**Hand-over after the visit: mincing head for a butcher's-counter machine**

The customer builds electric kitchen machines for small butchers and canteens. They want a size 22 meat grinder attachment: a screw-fed mincing head without a motor, complete with feed tray and pusher. About 3,000 a year.

**Their drive.** 100 rpm, anticlockwise seen from the front, 40 N m at most. The socket takes a 17 mm square. It starts 6 mm behind the mounting face and is 24 mm deep. Round it is a centring recess, 60 mm across and 4 mm deep. Two M8 tapped holes, 12 mm deep, lie on an 80 mm circle, level with the shaft.

**Room.** The housing behind the mounting face is 260 mm wide and rises 150 mm above the shaft. The tray may hang over it but not stand out at the sides. To suit their bowl, the head may reach 200 mm forward of the mounting face and 90 mm below the shaft.

**Use.**
- At least 70 kg/h of 8 mm mince from cold meat strips.
- The tray holds 2 litres. People lean on its far rim (50 N) and on the pusher (250 N).
- Their guarding rule: feed opening 52 mm at most, and at least 100 mm from there to anything that turns. The pusher must never touch moving parts, whichever way up it goes in.
- Shops must be able to fit the size 22 spares they stock: plates 82.6 mm across with an 11.4 mm bore and a notch for a 5 mm pin; knives 73 mm across with a 13.2 mm square hole.
- Stripped daily without tools, washed by hand, dried and oiled. No dishwasher. Food-safe and lead-free. Juice must stay out of the gearbox.
- One person lifts it off for deep cleaning: 9 kg at most, complete.

**Price.** They'll pay about €160 ex works.

**Us.** The usual catering-equipment firm: machining, sheet metal, welding and assembly in house; outside, moulders, foundries for iron, aluminium and steel, platers, heat treaters, forgers and stockists.

**Design reasoning**

**What the drive and the meat do to the head**

Three loads size most of this. The drive gives 40 N m, and if the knife jams, all of it passes through the auger, knife and plate into the casting. The meat packs against the plate; I take 10 bar as a peak. On a 70 mm bore that pushes the auger back with 3,850 mm² × 1 MPa = 3.8 kN, and on an 82.6 mm plate it pushes the front off with at most 5.4 kN. The third load is people: 250 N on the pusher and 50 N on the tray's far rim.

For the castings I weigh three materials. Aluminium would settle the 9 kg limit at once, but the ring thread is worked every day and a steel pin bears on the mouth with nearly 1 kN, and salt and washing attack the bare metal. Stainless castings need no coating, but the €160 won't carry them. Washing is by hand, so grey iron with 0.03 mm of lead-free tin will do. Body, auger and ring nut are all sand cast in it.

**Packing the meat in a short barrel**

The auger is 69 mm across in a 70 mm bore, so its tips run 0.5 mm clear. Its left-hand flight drives meat forward for this rotation. The pitch closes from about 33 mm under the neck to 16 mm at the nose, with 1.8 turns in closed barrel ahead of the throat. The flight's section fills about 1,800 of the bore's 3,850 mm², so the last turn, 16.8 mm long, holds about 34 cm³. If 40% of that is delivered, 100 rpm gives 34 × 0.4 × 6,000 = 82 litres, or roughly 82 kg, an hour.

Meat that turns with the auger goes nowhere, so five flutes, 3 mm deep, run along the bore. They stop short of the auger's rear disc, which closes a plain bore and holds back juice.

I could use the whole 200 mm of reach for a longer flight. Barrel and auger together weigh about 35 g per millimetre, so the extra 29 mm would cost 1 kg. I stay at 171 mm.

The flight is cast between two half cores whose joint follows it. For these to draw, every cross-section is convex: a 28 mm core merging into a thick, tapered flight. The drive square is milled on the iron itself: 40,000 / (0.208 × 17³) = 39 MPa in shear. Even a 150 MPa iron leaves a factor of 3.8 for the sharp shoulder, so a separate steel tail isn't needed.

At the back, a ball thrust bearing for a 25 mm shaft is 11 mm thick and must be sealed from juice. A 3 mm acetal washer runs in fat and costs little. It sees 3.8 kN on about 1,030 mm², or 3.7 MPa, at the peak. It runs against the flange of a pressed-in bronze bush that carries the journal. Juice that still passes falls into a pocket behind the bush and leaves through a channel in the flange's rear face.

**Keeping the knife on the plate**

The knife must lie on the plate with no gap, and both wear. A bayonet ring has one fixed position, so it can't follow. I use a ring nut with a 96 × 4 mm square thread. Its lip presses the plate, the plate the knife, and so on through auger and washer to the rear wall. The lead angle is under 1 degree, so it stays where the hand leaves it. Plate and nut each have 2 mm of travel left for wear. Three lugs reaching 77 mm from the axis give wet hands a grip and still pass over the bowl.

Knife and plate sit on a separate stud screwed into the auger. An iron pilot and square would wear against hardened spares; a 420 stainless stud can be hardened there and replaced. The cutting torque tightens its right-hand M16 thread. Its thinnest loaded section, 13 mm, sees 16 × 40,000 / (π × 13³) = 93 MPa from the drive. Tightening to 60 N m governs, with about 140 MPa each in shear and tension, or 280 combined; even soft 420 yields only at 345.

The plate is held by a 5 × 30 mm dowel, half in the wall and half in the plate. At 41 mm radius it takes 40 / 0.041, nearly 1 kN, or 80 MPa on the 5 × 2.5 mm that bears; 303 steel yields at 190. It runs on behind the plate's recess for 22.5 mm, which gives it its grip.

I make the first plate and knife rather than buy them, so that the 48 holes end at 36.45 mm radius, inside the 36.75 mm that the blades sweep. Both are hardened 420 with ground faces: the plate from bar, the knife investment cast with its relief already in it.

**A neck for fingers, a tray over the housing**

A wide hopper would feed faster but breaks the 52 mm rule. I take a long neck with a 51 mm throat. The guarding rule alone would let it end 135 mm above the axis; the 150 mm housing sends it to 171 mm, so that the tray passes over. A throat opening downward to 62 mm would lighten the casting, but a 47 mm pusher would then fill only 57% of it and meat would climb past. In the parallel throat it fills 85%. So the weight comes off outside: the neck widens from 63 mm at the top to only 75 mm level with the shaft. At 93.5 mm there, almost the barrel's own width, it would carry about 115 cm³ × 7.2 g = 0.8 kg more iron and bring the head to 9.4 kg.

The body is cast round one core that forms barrel and throat. On a lathe the neck would swing out of balance on a circle of nearly 350 mm, so the ring thread is milled. Behind the barrel the casting narrows to a 50 mm waist, which saves mass and lets the flange nuts reach their studs.

The tray is 1 mm 304 sheet, deep drawn, with its floor falling toward the outlet. Bolting it to the neck would mean tools every day, so a 50 mm tube under it plugs 47 mm into the neck. A hand on the far rim makes 50 N × 0.232 m = 11.6 N m. At the tube's own edge that is 11,600 / (π × 25²) = 5.9 N per mm round the floor; a 96 mm collar welded beneath brings it down to 1.6.

The round tube alone would let the tray swing out beyond the housing. A 5 mm peg welded into the collar therefore reaches 7 mm down into a groove milled in the neck's front, away from the edge that carries a leaning hand. The tray goes on only one way round.

The pusher is turned from solid HDPE rod. A moulding this thick would sink, and a hollow one would have a seam. Its collar stops on the tray floor either way up. The grip reaches 130 mm beyond the collar, 3 mm less than the ram. Were it 5 mm longer, it would end under 1 mm from the turning auger when someone uses it upside down with the tray off.

**Putting it together**

Bush and dowel are pressed into the body. The stud goes into the auger at 60 N m with food-grade sealant, and the washer onto the journal. The auger slides in from the mouth, then knife, plate and ring nut. The flange goes over two bought M8 studs in the gearmotor and is clamped by two nuts. At 5 kN each and a friction of 0.15 they hold 2 × 5,000 × 0.15 × 0.04 = 60 N m. The welded tray plugs in, its peg in the neck's groove, and the pusher stands in it.

**Check against the brief**

- Output of 70 kg/h: to be tested. 82 rests on the assumed 40%.
- 40 N m: met by calculation at the drive square, stud, pin and flange; the knife's blades in a jam are to be tested.
- Drive interfaces: met in place and depth, but not yet in fit. Tin brings the 17 mm square to 17.06 and the 60 mm register to 60.06, so both must be cut smaller, to socket and recess tolerances still to be asked of the buyer. The tail ends 26 mm behind the mounting face; the socket ends at 30, which leaves room for the washer to wear.
- Forward reach: met, 171 of 200 mm to the stud's tip. Below the shaft: met, 78 of 90 mm with a lug at the bottom.
- Tray over the housing: met, 23 mm above it and 221 mm wide over the rim, against 260. The peg keeps it pointing back; its play and the tube's let the far rim swing under 4 mm either way.
- Tray volume: met, about 2.4 litres for the 2 asked.
- 50 N on the rim: to be tested. I estimate 130 to 180 MPa in the floor against a yield of 215.
- 250 N on the pusher: met; at the stop it is under 2 MPa on the collar either way up, and HDPE yields above 20.
- Guarding: met. The opening is 48 mm, or 50.3 with the tray off; the auger is at least 135 mm away, where the rule sets 52 and 100.
- Pusher clear of the auger: met. With the tray on it is 6.5 mm, or 9.5 upside down. With the tray off it is 3.5, and over 5 mm upside down, where the collar's rounded edge sinks into the neck's chamfer.
- Stock spares: met for fit. A 73 mm knife covers the outer holes of my plate by only 0.05 mm, less than its play on the square, so its cut there is to be tested.
- Daily strip without tools: met. Taking the head off the machine needs a spanner.
- Food-safe, lead-free: lead-free by the choice of materials; the bush's bronze is ordered in a lead-free grade, and the tin must be kept oiled. Food-safe isn't shown until the suppliers' food-contact declarations are in.
- Juice out of the gearbox: to be tested. There is a drain and no shaft seal; if juice gets past, one must be added.
- 9 kg: not shown yet. I calculate 8.6 kg. That is only 0.4 kg under the limit and rests on my estimate, so the first complete head must be weighed; if it is over, the barrel's wall must be thinned.
- €160: not costed; foundry and tinning quotes must come before release. Tinned iron, the plain washer and a pusher without a mould serve it.

Two weak spots stay open. The acetal washer is a wearing part and 10 bar is hard on it: 3.7 MPa at 0.19 m/s is several times what dry acetal stands, so its life in fat must be tested; if it is short, the washer needs a bearing plastic that stands more. The auger's third turn may hide a shrinkage void, so a first casting should be sectioned there; if it does, the flight must be fed better or thinned.

design.py (build123d, millimetres) builds the pieces and their assembly, and ends with product, the parts list, where each made piece names the folder of its shop programs. Its other words: bodies: what moves as one, the first standing still; joins: how the copies of a body hold; joints: a tree, each at 0 in the pose drawn; holds_by: the pair that keeps a setting, or hand, or load; stops: copies that meet at the end of a range; order: each copy with the way it comes from, and how far; show: about six seconds of the product at work; stands: false if it is held, hung or bolted down; mounted: what a wall, door or bench holds; comes_out: pulls right out; hosted: borne by the machine named in part_of; part_of: the larger machine; carries: the load of its use; yearly: how many are made in a year; spec: the ratings, loads, sizes and flows of such a product; lead: screwed in along its way.

FILE: design.py
"""Meat grinder attachment, size 22. The auger's axis runs along X, from the ring nut's face at x = 0 to the drive."""

from math import cos, hypot, radians, sin, tan

from build123d import *


AXIS_HEIGHT = 60.5
TIN_UM = 30  # lead-free, in two coats on every iron casting, as food contact asks

# Ring nut
RING_D, RING_REAR_D, RING_L, RING_OPENING, LIP_T = 109, 105, 23, 76, 7
LUGS, LUG_ANGLE, LUG_R, LUG_W, LUG_T, LUG_CORNER = 3, 103, 77, 25, 7, 3
RING_DRAFT, RING_EDGE = 2, 1.5
THREAD_D, THREAD_ROOT_D, THREAD_PITCH, THREAD_GROOVE = 96, 93, 4, 2.3  # square thread, right hand
THREAD_PLAY, FLANK_SHIFT, THREAD_LEAD_IN, RELIEF_D, RELIEF_L = 0.4, 0.25, 1.7, 96.6, 5
WEAR = 2  # travel left to plate and nut for taking up wear

# Plate
PLATE_D, PLATE_BORE = 82.6, 11.4  # size 22 standard
HUB_D, HUB_TIP_D, HUB_H = 20, 17, 7
HOLE_D, HOLE_PITCH = 8, 9
PLATE_T, PLATE_EDGE, NOTCH_W = 8, 0.5, 5.2
PIN_ANGLE = 80  # the notch, and with it the grid of holes
PIN_D, PIN_L = 5, 30  # plain ISO 2338 dowel; it reaches past the knife chamber into the barrel's full wall
CUT_X = LIP_T + PLATE_T

# Knife and stud
KNIFE_SQUARE, KNIFE_CORNER = 13.2, 0.6  # size 22 standard, so a stock 73 mm knife fits too
BLADES, KNIFE_D, KNIFE_HUB_D, KNIFE_T, BLADE_T = 4, 73.5, 26, 10, 7
BLADE_ROOT_W, BLADE_TIP_W, BLADE_BEVEL, BLADE_SWEEP_R, BLADE_FILLET = 14, 8, 5, 50, 1
LAND, BLADE_RELIEF = 2.5, 2  # only a land behind each edge and round the hub bears on the plate
PILOT_D, PILOT_L, PILOT_CHAMFER = PLATE_BORE - 0.1, 18, 1
STUD_SQUARE, STUD_CORNER_D, STUD_SQUARE_L = KNIFE_SQUARE - 0.2, 17.5, 8
PILOT_RELIEF_D, PILOT_RELIEF_L = 10.7, 1.5  # run-out for the grinding wheel
COLLAR_D, COLLAR_T, COLLAR_SEAT = 22, 4, 3
STUD_THREAD, STUD_PITCH, STUD_THREAD_L, STUD_RELIEF_D, STUD_RELIEF_L = 16, 2, 29, 13, 5  # right hand, tightened by the cut

# Auger
AUGER_D, AUGER_CORE_D, AUGER_L, DISC_T, DISC_EDGE, DISC_FLARE, FLARE_L = 69, 28, 103, 6, 1.5, 16, 30
FRONT_PITCH, PITCH_GROWTH = 16, 0.8  # n turns from the nose take FRONT_PITCH * n + PITCH_GROWTH * n ** 3
ROOT_ANGLE, FLANKS_D = 100, 81  # the core lies bare over this angle of a turn; where the flanks would meet above the crest
NOSE_D, NOSE_L = 30, 6  # the flight ends on a tangent to the nose, where it is still thick
JOURNAL_D, JOURNAL_L = 24.8, 43  # 0.1 of play once it is tinned and the bush pressed in
DRIVE_SQUARE, DRIVE_L = 17, 22  # enters the gearmotor's socket
TAP_DEPTH, TAP_DRILL_DEPTH = 35, 40
AUGER_X = CUT_X + KNIFE_T + COLLAR_T - COLLAR_SEAT

# Bearing
WASHER_D, WASHER_BORE, WASHER_T = 45, 25.3, 3
BUSH_D, BUSH_BORE, BUSH_L, BUSH_GRIP, BUSH_FLANGE_T = 32, 25, 32, 0.07, 2  # the thrust keeps its flange home
BUSH_MOUTH = 1.5  # lead-in for the journal
THRUST_X = AUGER_X + AUGER_L + WASHER_T + BUSH_FLANGE_T

# Body
MOUTH_X, THREAD_END, RUNOUT_D = LIP_T + WEAR, 24, 92.6
NUT_GROOVE_START = MOUTH_X + THREAD_PITCH * (LUG_ANGLE / 360 + 0.5) - FLANK_SHIFT  # at the first lug; the nut bears on the loaded flank
BARREL_D, BARREL_START, BARREL_END, BLEND = 94, 28, 145, 3
NECK_X, NECK_H, NECK_TOP_D, NECK_BASE_D = 84, 171, 63, 75
FLANGE_D, FLANGE_X, FLANGE_T, FLANGE_EDGE, SLOT_W, SLOT_CORNER, BOLT_R = 104, 161, 7, 1, 9, 3, 40
BOLT_D, BOLT_L, BOLT_PROUD, NUT_AF, NUT_H = 8, 25, 1, 13, 6.8  # M8 stud bolts and ISO 4032 nuts
WAIST_D, BOSS_D, BOSS_L, REGISTER_D, REGISTER_H = 50, 56, 3, 60, 3
RECESS_D, RECESS_LEAD_IN, CHAMBER_D, CHAMBER_END = PLATE_D + 0.3, 1.5, KNIFE_D + 1, CUT_X + BLADE_T + WEAR
BORE_D, BORE_STOCK = AUGER_D + 1, 1.5
FLUTES, FLUTE_STEP, FLUTE_D, FLUTE_DEPTH = 5, 60, 18, 3  # they keep the meat from spinning; none on top, toward the throat
FLUTE_START, FLUTE_END = 21, 119  # they run out ahead of the auger's disc, which closes the bore
THROAT_D, SEAT_L, SEAT_EDGE = 51, 50, 1.5
THRUST_BOSS_H, THRUST_STOCK, BUSH_LEAD_IN = 3.5, 2, 0.5
DRAIN_D, DRAIN_W, DRAIN_DEPTH = 44, 8, 4.5  # juice that passes the bush runs out below, short of the gearmotor
PIN_R = RECESS_D / 2  # the pin lies half in the wall and half in the plate, like a key
PIN_X, BORE_END = MOUTH_X + 0.5, AUGER_X + AUGER_L + 1
FLANGE_END, RECESS_END = FLANGE_X + FLANGE_T, CUT_X + WEAR
BODY_END = FLANGE_END + REGISTER_H
LEAD_IN = tan(radians(30))  # slope of the mouths that guide plate, auger and journal home

# Tray; x from the neck's axis
TRAY_FRONT, TRAY_REAR, TRAY_FRONT_W, TRAY_REAR_W, TRAY_DEPTH = -68, 232, 174, 206, 49
TRAY_CORNER, TRAY_FOOT, TRAY_LIP, TRAY_RIM, TRAY_DRAFT = 47, 16, 4.5, 10, 2
FALL_START, FALL_ANGLE = 62, 3  # the floor falls toward the outlet
SHEET, SPOUT_D, SPOUT_WALL, SPOUT_L = 1, 50, 1, 50
TRAY_COLLAR_D, TRAY_COLLAR_T = 96, 2  # spreads the overhung load from the spout into the floor
TRAY_PEG_D, TRAY_PEG_L, TRAY_PEG_R = 5, 9, NECK_TOP_D / 2 - 0.5  # keeps the tray pointing back
PEG_GROOVE_W, PEG_GROOVE_DEPTH = 5.6, 8  # in the neck's front, open to the outside
SEAT_D = SPOUT_D + 0.3

# Pusher
GRIP_D, GRIP_WAIST_D, GRIP_H = 35, 31, 144
STOP_D, STOP_T, STOP_EDGE, FLARE_R = 54, 14, 2, 8  # the collar stops it short of the auger either way up
RAM_D, RAM_L, RAM_EDGE = 47, 133, 2

ON_BASE = (Align.CENTER, Align.CENTER, Align.MIN)


def turned(*outline, at=Plane.XY):
    """A solid of revolution about the normal of `at`, from (diameter, height) corners."""
    with BuildPart() as solid:
        with BuildSketch(Plane.XZ):
            Polygon(*[(d / 2, z) for d, z in outline], align=None)
        revolve(axis=Axis.Z)
    return at * solid.part


def rod(d, start, end, at=Plane.XY):
    return turned((0, start), (d, start), (d, end), (0, end), at=at)


def thread_groove(inner_d, outer_d, start, turns, at=Plane.XY):
    """The groove of the ring thread, one solid a turn."""
    with BuildPart() as turn:
        with BuildSketch(Plane.XZ), Locations(((inner_d + outer_d) / 4, 0)):
            Rectangle((outer_d - inner_d) / 2, THREAD_GROOVE)
        sweep(path=Helix(THREAD_PITCH, THREAD_PITCH, THREAD_D / 2, mode=Mode.PRIVATE), is_frenet=True)
    return [at * Pos(0, 0, start + k * THREAD_PITCH) * turn.part for k in range(turns)]


def body_outside():
    """Barrel, neck and waist as cast."""
    with BuildPart() as outside:
        add(turned((0, BARREL_START), (BARREL_D, BARREL_START), (BARREL_D, BARREL_END - 1), (WAIST_D, BARREL_END),
                   (WAIST_D, FLANGE_X - BOSS_L - BLEND), (BOSS_D, FLANGE_X - BOSS_L), (BOSS_D, FLANGE_X), (0, FLANGE_X), at=Plane.YZ))
        fillet(outside.edges().filter_by(GeomType.CIRCLE).filter_by_position(Axis.X, BARREL_END - 2, BARREL_END + 1), BLEND)
        with Locations((NECK_X, 0, 0)):
            Cone(NECK_BASE_D / 2, NECK_TOP_D / 2, NECK_H, align=ON_BASE)
        fillet(outside.edges(Select.NEW).filter_by(GeomType.BSPLINE), BLEND)
    return outside.part


def body_room():
    """The fluted barrel and the throat, as cored; the boring runs out in a round trough about the bush's boss."""
    core, trough, floor = BORE_D / 2 - BORE_STOCK, BORE_D / 2 + 1, THRUST_X + THRUST_BOSS_H
    with BuildPart() as flute:
        add(rod(FLUTE_D, FLUTE_START, FLUTE_END))
        fillet(flute.edges().filter_by(GeomType.CIRCLE), FLUTE_D / 2 - 0.5)
    with BuildPart() as room:
        with BuildSketch() as half:
            Polygon((CHAMBER_END, 0), (THRUST_X - THRUST_STOCK, 0), (THRUST_X - THRUST_STOCK, WASHER_D / 2), (floor, WASHER_D / 2),
                    (floor, trough), (BORE_END + 1, trough), (BORE_END - 3, core), (CHAMBER_END, core), align=None)
            fillet(half.vertices().group_by(Axis.X)[-1], BLEND)
        revolve(axis=Axis.X)
        with Locations(Plane.YZ), PolarLocations(BORE_D / 2 + FLUTE_DEPTH - FLUTE_D / 2, FLUTES, 90 + FLUTE_STEP, FLUTES * FLUTE_STEP):
            add(flute.part)
        with Locations((NECK_X, 0, 0)):
            Cylinder(THROAT_D / 2, NECK_H - SEAT_L, align=ON_BASE)
    return room.part


def lead_in(d, length, start, at=Plane.XY):
    """The cone that narrows over `length` to a bore of d."""
    return turned((0, start), (d + 2 * length * LEAD_IN, start), (d, start + length), (0, start + length), at=at)


def make_body():
    """The casting with its threaded mouth, slotted flange, bores and seats."""
    with BuildPart() as body:
        add(rod(THREAD_D, MOUTH_X, THREAD_END, Plane.YZ))
        chamfer(body.edges().filter_by(GeomType.CIRCLE), THREAD_LEAD_IN)
        add(thread_groove(THREAD_ROOT_D, THREAD_D + 2, MOUTH_X - THREAD_PITCH, 6, Plane.YZ), mode=Mode.SUBTRACT)
        add(rod(RUNOUT_D, THREAD_END, BARREL_START, Plane.YZ))
        add(body_outside())
        with BuildSketch(Plane.YZ.offset(FLANGE_X)) as flange:
            Circle(FLANGE_D / 2)
            with PolarLocations(FLANGE_D / 2, 2):
                SlotCenterToCenter(FLANGE_D - 2 * BOLT_R, SLOT_W, mode=Mode.SUBTRACT)
            fillet([v for v in flange.vertices() if abs(v.X) > BOLT_R + 1], SLOT_CORNER)
        extrude(amount=FLANGE_T)
        add(turned((FLANGE_D - 2 * FLANGE_EDGE, FLANGE_X), (FLANGE_D + 2, FLANGE_X), (FLANGE_D + 2, FLANGE_X + FLANGE_EDGE + 1), at=Plane.YZ), mode=Mode.SUBTRACT)
        add(rod(REGISTER_D, FLANGE_END, BODY_END, Plane.YZ))
        add(body_room(), mode=Mode.SUBTRACT)
        for d, end in (RECESS_D, RECESS_END), (CHAMBER_D, CHAMBER_END), (BORE_D, THRUST_X), (BUSH_D, BODY_END):
            add(rod(d, MOUTH_X, end, Plane.YZ), mode=Mode.SUBTRACT)
        for d, length, start in (RECESS_D, RECESS_LEAD_IN, MOUTH_X), (BORE_D, (CHAMBER_D - BORE_D) / 2 / LEAD_IN, CHAMBER_END):
            add(lead_in(d, length, start, Plane.YZ), mode=Mode.SUBTRACT)
        add(turned((0, THRUST_X), (BUSH_D + 2 * BUSH_LEAD_IN, THRUST_X), (BUSH_D, THRUST_X + BUSH_LEAD_IN), (0, THRUST_X + BUSH_LEAD_IN), at=Plane.YZ), mode=Mode.SUBTRACT)
        with BuildSketch(Plane.YZ.offset(BODY_END)):
            Circle(DRAIN_D / 2)
            Rectangle(DRAIN_W, FLANGE_D, align=(Align.CENTER, Align.MAX))
        extrude(amount=-DRAIN_DEPTH, mode=Mode.SUBTRACT)
        with BuildSketch(Plane.YZ.offset(MOUTH_X)), PolarLocations(PIN_R, 1, PIN_ANGLE):
            Circle(PIN_D / 2)
        extrude(amount=PIN_X + PIN_L - MOUTH_X, mode=Mode.SUBTRACT)
        with Locations((NECK_X, 0, NECK_H)):
            CounterSinkHole(SEAT_D / 2, SEAT_D / 2 + SEAT_EDGE, SEAT_L, 90)
        with BuildSketch(Plane.XY.offset(NECK_H)), Locations((NECK_X - TRAY_PEG_R - PEG_GROOVE_W / 2, 0)):
            SlotCenterToCenter(PEG_GROOVE_W, PEG_GROOVE_W)
        extrude(amount=-PEG_GROOVE_DEPTH, mode=Mode.SUBTRACT)
    return body.part


def ring_outside():
    """Ring and lugs as cast, drafted both ways from the back of the lugs."""
    with BuildPart() as outside:
        with BuildSketch(Plane.XY.offset(LUG_T)) as outline:
            Circle(RING_D / 2)
            with PolarLocations(LUG_R / 2, LUGS):
                Rectangle(LUG_R, LUG_W)
            fillet(outline.vertices(), LUG_CORNER)
        extrude(amount=-LUG_T, taper=RING_DRAFT)
        fillet(outside.faces().sort_by(Axis.Z)[0].edges(), RING_EDGE)
        with Locations((0, 0, LUG_T)):
            Cone(RING_D / 2, RING_REAR_D / 2, RING_L - LUG_T, align=ON_BASE)
    return outside.part


def make_ring_nut():
    """z = 0 is its face; the lip presses the plate on the knife."""
    major, minor, relief = THREAD_D + THREAD_PLAY, THREAD_ROOT_D + THREAD_PLAY, LIP_T + RELIEF_L
    with BuildPart() as nut:
        add(ring_outside())
        add(turned((0, 0), (RING_OPENING + 0.5, 0), (RING_OPENING, LIP_T), (RELIEF_D, LIP_T), (RELIEF_D, relief),
                   (minor, relief + (RELIEF_D - minor) / 2), (minor, RING_L - THREAD_LEAD_IN), (minor + 2 * THREAD_LEAD_IN, RING_L), (0, RING_L)), mode=Mode.SUBTRACT)
        add(thread_groove(minor - 2, major, NUT_GROOVE_START - THREAD_PITCH / 2, 4, Plane.XY.rotated((0, 0, 180))), mode=Mode.SUBTRACT)
    return nut.part


def plate_holes():
    """A triangular grid, row by row, between the hub and the circle that the blades sweep."""
    grid = [((i + j / 2) * HOLE_PITCH, j * HOLE_PITCH * sin(radians(60))) for j in range(-4, 5) for i in range(-6, 7)[::(-1) ** abs(j)]]
    return [p for p in grid if (HUB_D + HOLE_D) / 2 < hypot(*p) < (KNIFE_D - HOLE_D) / 2]


def make_plate():
    """z = 0 is the outer face, from which the hub stands; the notch lies on +X."""
    with BuildPart() as plate:
        add(turned((PLATE_BORE, -HUB_H), (HUB_TIP_D, -HUB_H), (HUB_D, 0), (PLATE_D, 0), (PLATE_D, PLATE_T), (PLATE_BORE, PLATE_T)))
        chamfer(plate.edges().filter_by(GeomType.CIRCLE).group_by(SortBy.RADIUS)[-1], PLATE_EDGE)
        with BuildSketch():
            with Locations(*plate_holes()):
                Circle(HOLE_D / 2)
            with Locations((PIN_R + NOTCH_W / 2, 0)):
                SlotCenterToCenter(NOTCH_W, NOTCH_W)
        extrude(amount=PLATE_T, mode=Mode.SUBTRACT)
    return plate.part


def blade_outline(setback, beyond=0):
    """One sickle blade; its leading edge, on the -Y side, is drawn back by `setback`, and its back by `beyond`."""
    root, tip = KNIFE_HUB_D / 4, KNIFE_D / 2
    with BuildSketch() as blade:
        with BuildLine():
            edge = RadiusArc((root, setback - BLADE_ROOT_W / 2), (tip + 1, setback - BLADE_TIP_W), BLADE_SWEEP_R)
            back = RadiusArc((root, BLADE_ROOT_W / 2 + beyond), (tip + 1, beyond), BLADE_SWEEP_R)
            Line(edge @ 0, back @ 0)
            Line(edge @ 1, back @ 1)
        make_face()
    return blade.sketch


def knife_casting():
    """The cutting face is z = 0; the bevel of each blade rises from it."""
    with BuildPart() as blade:
        for z, setback in (0, 0), (BLADE_T, BLADE_BEVEL):
            with BuildSketch(Plane.XY.offset(z)):
                add(blade_outline(setback))
        loft(ruled=True)
        Cylinder(KNIFE_D / 2, BLADE_T, align=ON_BASE, mode=Mode.INTERSECT)
    with BuildPart() as knife:
        Cylinder(KNIFE_HUB_D / 2, KNIFE_T, rotation=(0, 0, 180 / BLADES), align=ON_BASE)
        with PolarLocations(0, BLADES):
            add(blade.part)
        fillet(knife.edges(Select.NEW).filter_by(lambda e: 1 < e.center().Z < BLADE_T + 1), BLADE_FILLET)
    return knife.part


def knife_relief():
    """The hollows behind the lands and inside the hub's rim."""
    with BuildPart() as hollow:
        for z, setback in (-BLADE_RELIEF, 0), (BLADE_RELIEF, 2 * LAND):
            with BuildSketch(Plane.XY.offset(z)):
                add(blade_outline(setback, beyond=2))
        loft(ruled=True)
        Cylinder(KNIFE_HUB_D / 2, KNIFE_T, mode=Mode.SUBTRACT)
        fillet(hollow.edges().filter_by_position(Axis.Z, -1, BLADE_RELIEF), BLADE_FILLET / 2)
    with BuildPart() as relief:
        with PolarLocations(0, BLADES):
            add(hollow.part)
        Cylinder(KNIFE_HUB_D / 2 - LAND, 2 * BLADE_RELIEF)
        fillet(relief.edges(Select.LAST).filter_by(GeomType.CIRCLE), BLADE_FILLET / 2)
    return relief.part


def make_knife():
    with BuildPart() as knife:
        add(knife_casting())
        add(knife_relief(), mode=Mode.SUBTRACT)
        with BuildSketch():
            RectangleRounded(KNIFE_SQUARE, KNIFE_SQUARE, KNIFE_CORNER)
        extrude(amount=KNIFE_T, mode=Mode.SUBTRACT)
    return knife.part


def make_stud():
    """z = 0 is the plane of the cut."""
    square, shoulder = KNIFE_T - STUD_SQUARE_L, KNIFE_T + COLLAR_T
    relief, end = shoulder + STUD_RELIEF_L, shoulder + STUD_THREAD_L
    with BuildPart() as stud:
        add(turned((0, -PILOT_L), (PILOT_D - 2 * PILOT_CHAMFER, -PILOT_L), (PILOT_D, PILOT_CHAMFER - PILOT_L),
                   (PILOT_D, square - PILOT_RELIEF_L), (PILOT_RELIEF_D, square - PILOT_RELIEF_L), (PILOT_RELIEF_D, square),
                   (STUD_CORNER_D, square), (STUD_CORNER_D, KNIFE_T), (COLLAR_D, KNIFE_T), (COLLAR_D, shoulder),
                   (STUD_RELIEF_D, shoulder), (STUD_RELIEF_D, relief), (STUD_THREAD, relief),
                   (STUD_THREAD, end - 1.5), (STUD_THREAD - 3, end), (0, end)))
        with BuildSketch(Plane.XY.offset(square)):
            Circle(COLLAR_D / 2)
            Rectangle(STUD_SQUARE, STUD_SQUARE, mode=Mode.SUBTRACT)
        extrude(amount=STUD_SQUARE_L, mode=Mode.SUBTRACT)
    return stud.part


def worm_stations():
    """Every 15 degrees of the left-hand flight: z, the crest's direction, the core's radius and the lobe's offset from the axis."""
    z, turns = 0, 0
    while z < AUGER_L - DISC_T:
        z = FRONT_PITCH * turns + PITCH_GROWTH * turns ** 3
        root = AUGER_CORE_D / 2 + DISC_FLARE * max(1 - (AUGER_L - DISC_T - z) / FLARE_L, 0) ** 3
        yield z, 90 - 360 * turns, root, (FLANKS_D / 2 - root) / (1 + cos(radians(ROOT_ANGLE / 2)))
        turns += 15 / 360


def worm():
    """Flight and rear disc with their crest still on, from the nose at z = 0. Every cross-section is convex, so the tapered flanks draw from a split mould."""
    with BuildPart() as screw:
        for z, angle, root, lobe in worm_stations():
            with BuildSketch(Plane.XY.offset(z).rotated((0, 0, angle))):
                with BuildLine():
                    core = CenterArc((0, 0), root, 180 - ROOT_ANGLE / 2, ROOT_ANGLE)
                    flight = CenterArc((lobe, 0), FLANKS_D / 2 - lobe, ROOT_ANGLE / 2 - 180, 360 - ROOT_ANGLE)
                    Line(core @ 1, flight @ 0)
                    Line(flight @ 1, core @ 0)
                make_face()
        loft()
        with BuildSketch():  # the flight's raked end
            with Locations((0, -NOSE_D / 6)):
                Rectangle(2 * FLANKS_D, FLANKS_D, align=(Align.CENTER, Align.MIN))
            SlotCenterPoint((FLANKS_D, 0), (0, 0), NOSE_D, mode=Mode.SUBTRACT)
        extrude(amount=NOSE_L, both=True, mode=Mode.SUBTRACT)
        add(rod(FLANKS_D + 1, AUGER_L - DISC_T, AUGER_L))
    return screw.part

def make_auger():
    """The worm, turned on its crest, with its journal and drive square, tapped at the nose for the stud."""
    square, end = AUGER_L + JOURNAL_L, AUGER_L + JOURNAL_L + DRIVE_L
    with BuildPart() as auger:
        add(worm())
        add(turned((0, -1), (AUGER_D, -1), (AUGER_D, AUGER_L - DISC_EDGE), (AUGER_D - 4 * DISC_EDGE, AUGER_L + DISC_EDGE), (0, AUGER_L + DISC_EDGE)), mode=Mode.INTERSECT)
        add(turned((0, AUGER_L), (JOURNAL_D, AUGER_L), (JOURNAL_D, end - 3), (JOURNAL_D - 6, end), (0, end)))
        with BuildSketch(Plane.XY.offset(square)):
            Circle(JOURNAL_D)
            Rectangle(DRIVE_SQUARE, DRIVE_SQUARE, mode=Mode.SUBTRACT)
        extrude(amount=DRIVE_L, mode=Mode.SUBTRACT)
        add(turned((0, 0), (COLLAR_D + 0.2, 0), (COLLAR_D + 0.2, COLLAR_SEAT), (STUD_THREAD, COLLAR_SEAT), (STUD_THREAD, TAP_DEPTH),
                   (STUD_THREAD - STUD_PITCH, TAP_DEPTH), (STUD_THREAD - STUD_PITCH, TAP_DRILL_DEPTH), (0, TAP_DRILL_DEPTH)), mode=Mode.SUBTRACT)
    return auger.part


def make_washer():
    with BuildPart() as washer:
        Cylinder(WASHER_D / 2, WASHER_T, align=ON_BASE)
        Hole(WASHER_BORE / 2)
    return washer.part

def make_bush():
    """z = 0 is the shoulder of its flange, on whose face the washer runs."""
    d = BUSH_D + BUSH_GRIP
    with BuildPart() as bush:
        add(turned((BUSH_BORE, -BUSH_FLANGE_T), (WASHER_D, -BUSH_FLANGE_T), (WASHER_D, 0), (d, 0), (d, BUSH_L - 1.5), (d - 1, BUSH_L), (BUSH_BORE, BUSH_L)))
        add(lead_in(BUSH_BORE, BUSH_MOUTH, -BUSH_FLANGE_T), mode=Mode.SUBTRACT)
    return bush.part


def tray_plan(grow):
    with BuildSketch() as plan:
        Polygon((TRAY_FRONT, -TRAY_FRONT_W / 2), (TRAY_REAR, -TRAY_REAR_W / 2), (TRAY_REAR, TRAY_REAR_W / 2), (TRAY_FRONT, TRAY_FRONT_W / 2), align=None)
        fillet(plan.vertices(), TRAY_CORNER)
        offset(amount=grow)
    return plan.sketch


def tray_form(inset, rim=TRAY_RIM):
    """The room above the tray's underside (inset 0) or above its upper side (inset SHEET)."""
    top, far = TRAY_DEPTH - SHEET + inset, TRAY_REAR + TRAY_RIM
    with BuildPart() as form:
        with BuildSketch(Plane.XY.offset(top)):
            add(tray_plan(-inset))
        extrude(amount=-TRAY_DEPTH - 1, taper=TRAY_DRAFT)
        with BuildSketch(Plane.XZ) as under_floor:
            Polygon((-far, inset), (-far, -9), (far, -9), (far, inset + (far - FALL_START) * tan(radians(FALL_ANGLE))), (FALL_START, inset), align=None)
            fillet(under_floor.vertices().sort_by_distance((FALL_START, 0))[0], 500 - inset)
        extrude(amount=TRAY_REAR_W, both=True, mode=Mode.SUBTRACT)
        floor = form.faces().filter_by(lambda f: f.normal_at().Z < -0.9)
        fillet([e for e in floor.edges() if abs(e.center().Y) > 1 or not 0 < e.center().X < 2 * FALL_START], TRAY_FOOT - inset)
        with BuildSketch(Plane.XY.offset(top)):
            add(tray_plan(rim))
        extrude(amount=SHEET)
        fillet(form.faces().filter_by(Plane.XY).sort_by(Axis.Z)[-2].inner_wires()[0].edges(), TRAY_LIP + inset)
    return form.part


def make_tray():
    with BuildPart() as tray:
        add(tray_form(0))
        add(tray_form(SHEET), mode=Mode.SUBTRACT)
        Hole(SPOUT_D / 2)
    return tray.part


def make_spout():
    with BuildPart() as spout:
        Cylinder(SPOUT_D / 2, SPOUT_L, align=ON_BASE)
        Hole(SPOUT_D / 2 - SPOUT_WALL)
    return spout.part


def make_tray_collar():
    with BuildPart() as collar:
        Cylinder(TRAY_COLLAR_D / 2, TRAY_COLLAR_T, align=ON_BASE)
        with Locations((-TRAY_PEG_R, 0, 0)):
            Hole(TRAY_PEG_D / 2)
        Hole(SPOUT_D / 2)
    return collar.part


def make_tray_peg():
    """Its upper end is welded flush into the collar."""
    with BuildPart() as peg:
        Cylinder(TRAY_PEG_D / 2, TRAY_PEG_L, align=ON_BASE)
        chamfer(peg.edges().filter_by(GeomType.CIRCLE), 0.5)
    return peg.part


def make_pusher():
    """One solid piece without a seam; z = 0 is the underside of the stop collar."""
    waist, grip, stop, ram = GRIP_WAIST_D / 2, GRIP_D / 2, STOP_D / 2, RAM_D / 2
    with BuildPart() as pusher:
        with BuildSketch(Plane.XZ) as half:
            with BuildLine():
                dome = RadiusArc((0, GRIP_H), (grip, GRIP_H - grip), grip)
                Polyline(dome @ 1, (waist, STOP_T + FLARE_R))
                flare = RadiusArc((waist, STOP_T + FLARE_R), (waist + FLARE_R, STOP_T), -FLARE_R)
                Polyline(flare @ 1, (stop, STOP_T), (stop, 0), (ram, 0), (ram, -RAM_L), (0, -RAM_L), dome @ 0)
            make_face()
            for corner, radius in ((stop, STOP_T), STOP_EDGE), ((ram, -RAM_L), RAM_EDGE):
                fillet(half.vertices().sort_by_distance(corner)[0], radius)
        revolve(axis=Axis.Z)
    return pusher.part


def make_pin():
    with BuildPart() as pin:
        Cylinder(PIN_D / 2, PIN_L, align=ON_BASE)
        chamfer(pin.edges().filter_by(GeomType.CIRCLE), 0.5)
    return pin.part


def make_bolt():
    """A stud bolt; what stands behind the flange stays screwed into the gearmotor"""
    with BuildPart() as bolt:
        add(rod(BOLT_D, -BOLT_L, 0))
        chamfer(bolt.edges().filter_by(GeomType.CIRCLE), 0.6)
    return bolt.part


def make_flange_nut():
    with BuildPart() as nut:
        with BuildSketch():
            RegularPolygon(NUT_AF / 2, 6, major_radius=False)
        extrude(amount=NUT_H)
        add(turned((BOLT_D, 0), (NUT_AF - 0.5, 0), (NUT_AF + 2.2, 0.8), (NUT_AF + 2.2, NUT_H - 0.8), (NUT_AF - 0.5, NUT_H), (BOLT_D, NUT_H)), mode=Mode.INTERSECT)
    return nut.part


def on_axis(x, angle=0):
    """A place on the auger's axis, with the piece's z toward the drive."""
    return Location((0, 0, AXIS_HEIGHT)) * Plane.YZ.offset(x).location * Rot(0, 0, angle)


def on_neck(z):
    """A place on the neck's axis, z above the tray's underside."""
    return Location((NECK_X, 0, AXIS_HEIGHT + NECK_H + TRAY_COLLAR_T + z))


if __name__ == "__main__":
    bolt, flange_nut = make_bolt(), make_flange_nut()
    slots = [on_axis(FLANGE_X, angle) * Pos(BOLT_R, 0, 0) * Rot(180, 0, 30) for angle in (180, 0)]
    assembly = Compound(children=[
        Location((0, 0, AXIS_HEIGHT)) * make_body(),  # Body-1
        on_axis(THRUST_X) * make_bush(),  # Rear bush-1
        on_axis(PIN_X, PIN_ANGLE) * Pos(PIN_R, 0, 0) * make_pin(),  # Plate pin-1
        on_axis(AUGER_X + AUGER_L) * make_washer(),  # Thrust washer-1
        on_axis(AUGER_X) * make_auger(),  # Auger-1
        on_axis(CUT_X) * make_stud(),  # Knife stud-1
        on_axis(CUT_X) * make_knife(),  # Knife-1
        on_axis(LIP_T, PIN_ANGLE) * make_plate(),  # Plate-1
        on_axis(0, LUG_ANGLE) * make_ring_nut(),  # Ring nut-1
        on_neck(0) * make_tray(),  # Tray-1
        on_neck(SHEET - SPOUT_L) * make_spout(),  # Tray spout-1
        on_neck(-TRAY_COLLAR_T) * make_tray_collar(),  # Tray collar-1
        on_neck(-TRAY_PEG_L) * Pos(-TRAY_PEG_R, 0, 0) * make_tray_peg(),  # Tray peg-1
        on_neck(SHEET) * make_pusher(),  # Pusher-1
        *[slot * Pos(0, 0, NUT_H + BOLT_PROUD) * bolt for slot in slots],  # Flange bolt
        *[slot * flange_nut for slot in slots],  # Flange nut
    ])

FRONT, REAR, UP = [-1, 0, 0], [1, 0, 0], [0, 0, 1]
CENTRE, OUTLET = [0, 0, AXIS_HEIGHT], [NECK_X, 0, AXIS_HEIGHT + NECK_H]
STEEL, WHITE = "stainless steel", "#efeeea plastic"

product = {
    "name": "Meat grinder attachment, size 22",
    "yearly": 3000,
    "part_of": "electric meat mincer",
    "stands": False,
    "mounted": ["Body-1", "Flange bolt-1", "Flange bolt-2"],
    "pieces": {
        "Body": {"folder": "body", "material": "cast iron", "finish": "tin"},
        "Ring nut": {"folder": "ring_nut", "material": "cast iron", "finish": "tin"},
        "Auger": {"folder": "auger", "material": "cast iron", "finish": "tin", "threads": [
            {"male": False, "d": STUD_THREAD, "pitch": STUD_PITCH, "from": [0, 0, COLLAR_SEAT], "to": [0, 0, TAP_DEPTH]}]},
        "Knife stud": {"folder": "knife_stud", "material": "stainless steel 420", "finish": STEEL, "threads": [
            {"male": True, "d": STUD_THREAD, "pitch": STUD_PITCH, "from": [0, 0, KNIFE_T + COLLAR_T + STUD_RELIEF_L],
             "to": [0, 0, KNIFE_T + COLLAR_T + STUD_THREAD_L]}]},
        "Knife": {"folder": "knife", "material": "stainless steel 420", "finish": STEEL},
        "Plate": {"folder": "plate", "material": "stainless steel 420", "finish": STEEL},
        "Thrust washer": {"folder": "thrust_washer", "material": "acetal (POM)", "finish": WHITE},
        "Rear bush": {"folder": "rear_bush", "material": "phosphor bronze", "finish": "bronze"},
        "Tray": {"folder": "tray", "material": "stainless steel 304", "finish": "polished stainless steel"},
        "Tray spout": {"folder": "tray_spout", "material": "stainless steel 304", "finish": "polished stainless steel"},
        "Tray collar": {"folder": "tray_collar", "material": "stainless steel 304", "finish": "polished stainless steel"},
        "Tray peg": {"folder": "tray_peg", "material": "stainless steel 304", "finish": "polished stainless steel"},
        "Pusher": {"folder": "pusher", "material": "HDPE", "finish": WHITE},
        "Plate pin": {"bought": f"ISO2338 {PIN_D}x{PIN_L}", "material": "stainless steel 303", "finish": STEEL},
        "Flange bolt": {"bought": f"ROD M{BOLT_D}x{BOLT_L}", "material": "stainless steel 304", "finish": STEEL, "hosted": True},
        "Flange nut": {"bought": f"ISO4032 M{BOLT_D}", "material": "stainless steel 304", "finish": STEEL},
    },
    "bodies": {
        "head": ["Body-1"],
        "auger": ["Auger-1", "Knife stud-1", "Knife-1", "Thrust washer-1"],  # the washer floats and may slip on either face
        "ring nut": ["Ring nut-1"],
        "tray": ["Tray-1", "Tray spout-1", "Tray collar-1", "Tray peg-1"],
        "pusher": ["Pusher-1"],
    },
    "joins": [
        ["Rear bush-1", "Body-1", "press"],
        ["Plate pin-1", "Body-1", "press"],
        ["Tray spout-1", "Tray-1", "weld"],  # TIG from inside the tray, dressed flush
        ["Tray collar-1", "Tray spout-1", "weld"],  # TIG from below; the bead lies in the seat's chamfer
        ["Tray peg-1", "Tray collar-1", "weld"],  # TIG from above, dressed flush before the tray covers it
        ["Tray collar-1", "Tray-1", "weld"],  # TIG all round its rim, which seals the lap
    ],
    "joints": [
        {"name": "mince", "type": "hinge", "on": "head", "moves": "auger", "at": CENTRE, "axis": FRONT},  # the gearmotor turns its square; it slides out once the nut is off
        {"name": "undo", "type": "screw", "on": "head", "moves": "ring nut", "at": CENTRE, "axis": FRONT, "pitch": THREAD_PITCH,
         "range": [0, 1440], "comes_out": True, "holds_by": ["Ring nut-1", "Plate-1"]},  # the friction of lip and thread under the clamp load holds it
        {"name": "tray", "type": "slide", "on": "head", "moves": "tray", "at": OUTLET, "axis": UP,
         "range": [0, SPOUT_L + 5], "comes_out": True},  # the peg keeps it from turning
        {"name": "push", "type": "slide", "on": "tray", "moves": "pusher", "at": OUTLET, "axis": UP, "range": [0, RAM_L + 5],
         "comes_out": True},  # the round pusher also turns freely
    ],
    "stops": [
        {"joint": "undo", "at": 0, "between": ["Ring nut-1", "Plate-1"]},
        {"joint": "tray", "at": 0, "between": ["Tray collar-1", "Body-1"]},
        {"joint": "push", "at": 0, "between": ["Pusher-1", "Tray-1"]},
    ],
    "order": [
        {"put": ["Body-1"]},
        {"put": ["Rear bush-1"], "from": FRONT, "travel": 170},
        {"put": ["Plate pin-1"], "from": FRONT, "travel": 35},
        {"group": "auger", "steps": [
            {"put": ["Auger-1"]},
            {"put": ["Knife stud-1"], "from": FRONT, "travel": 40},  # to 60 N m, with food-grade sealant; it then takes 45 N m in reverse
            {"put": ["Thrust washer-1"], "from": REAR, "travel": 70}]},
        {"put": ["@auger"], "from": FRONT, "travel": 195},
        {"put": ["Knife-1"], "from": FRONT, "travel": 35},
        {"put": ["Plate-1"], "from": FRONT, "travel": 25},
        {"put": ["Ring nut-1"], "from": FRONT, "travel": 30, "lead": THREAD_PITCH, "at": CENTRE},
        {"put": ["Flange bolt-1"], "from": [0, -1, 0], "travel": 25},
        {"put": ["Flange bolt-2"], "from": [0, 1, 0], "travel": 25},
        {"put": ["Flange nut-1"], "path": [[-8.5, 0, 0], [0, -25, 0]]},
        {"put": ["Flange nut-2"], "path": [[-8.5, 0, 0], [0, 25, 0]]},
        {"group": "tray", "steps": [
            {"put": ["Tray spout-1"]},
            {"put": ["Tray collar-1"], "from": UP, "travel": 10},
            {"put": ["Tray peg-1"], "from": UP, "travel": 15},
            {"put": ["Tray-1"], "from": UP, "travel": 10}]},
        {"put": ["@tray"], "from": UP, "travel": 60},
        {"put": ["Pusher-1"], "from": UP, "travel": 190},
    ],
    "show": [
        {"move": {"push": 110}, "seconds": 1.5},
        {"move": {"mince": 1080, "push": 0}, "seconds": 3, "steady": True},
        {"move": {"mince": 1620}, "seconds": 1.5, "steady": True},
    ],
    "carries": [{"on": ["Tray-1"], "newtons": 30}],
    "spec": {"mates": [["Body-1", f"PCD {2 * BOLT_R}"]],
             "loads": [{"joint": "mince", "newton_metres": 40}, {"in": "Body-1", "bar": 10},
                       {"on": "Pusher-1", "newtons": 250, "way": [0, 0, -1]},
                       {"on": "Tray-1", "newtons": 50, "way": [0, 0, -1], "at": [NECK_X + TRAY_REAR, 0, AXIS_HEIGHT + NECK_H + TRAY_DEPTH]}]},  # a hand that rests on the far rim
}
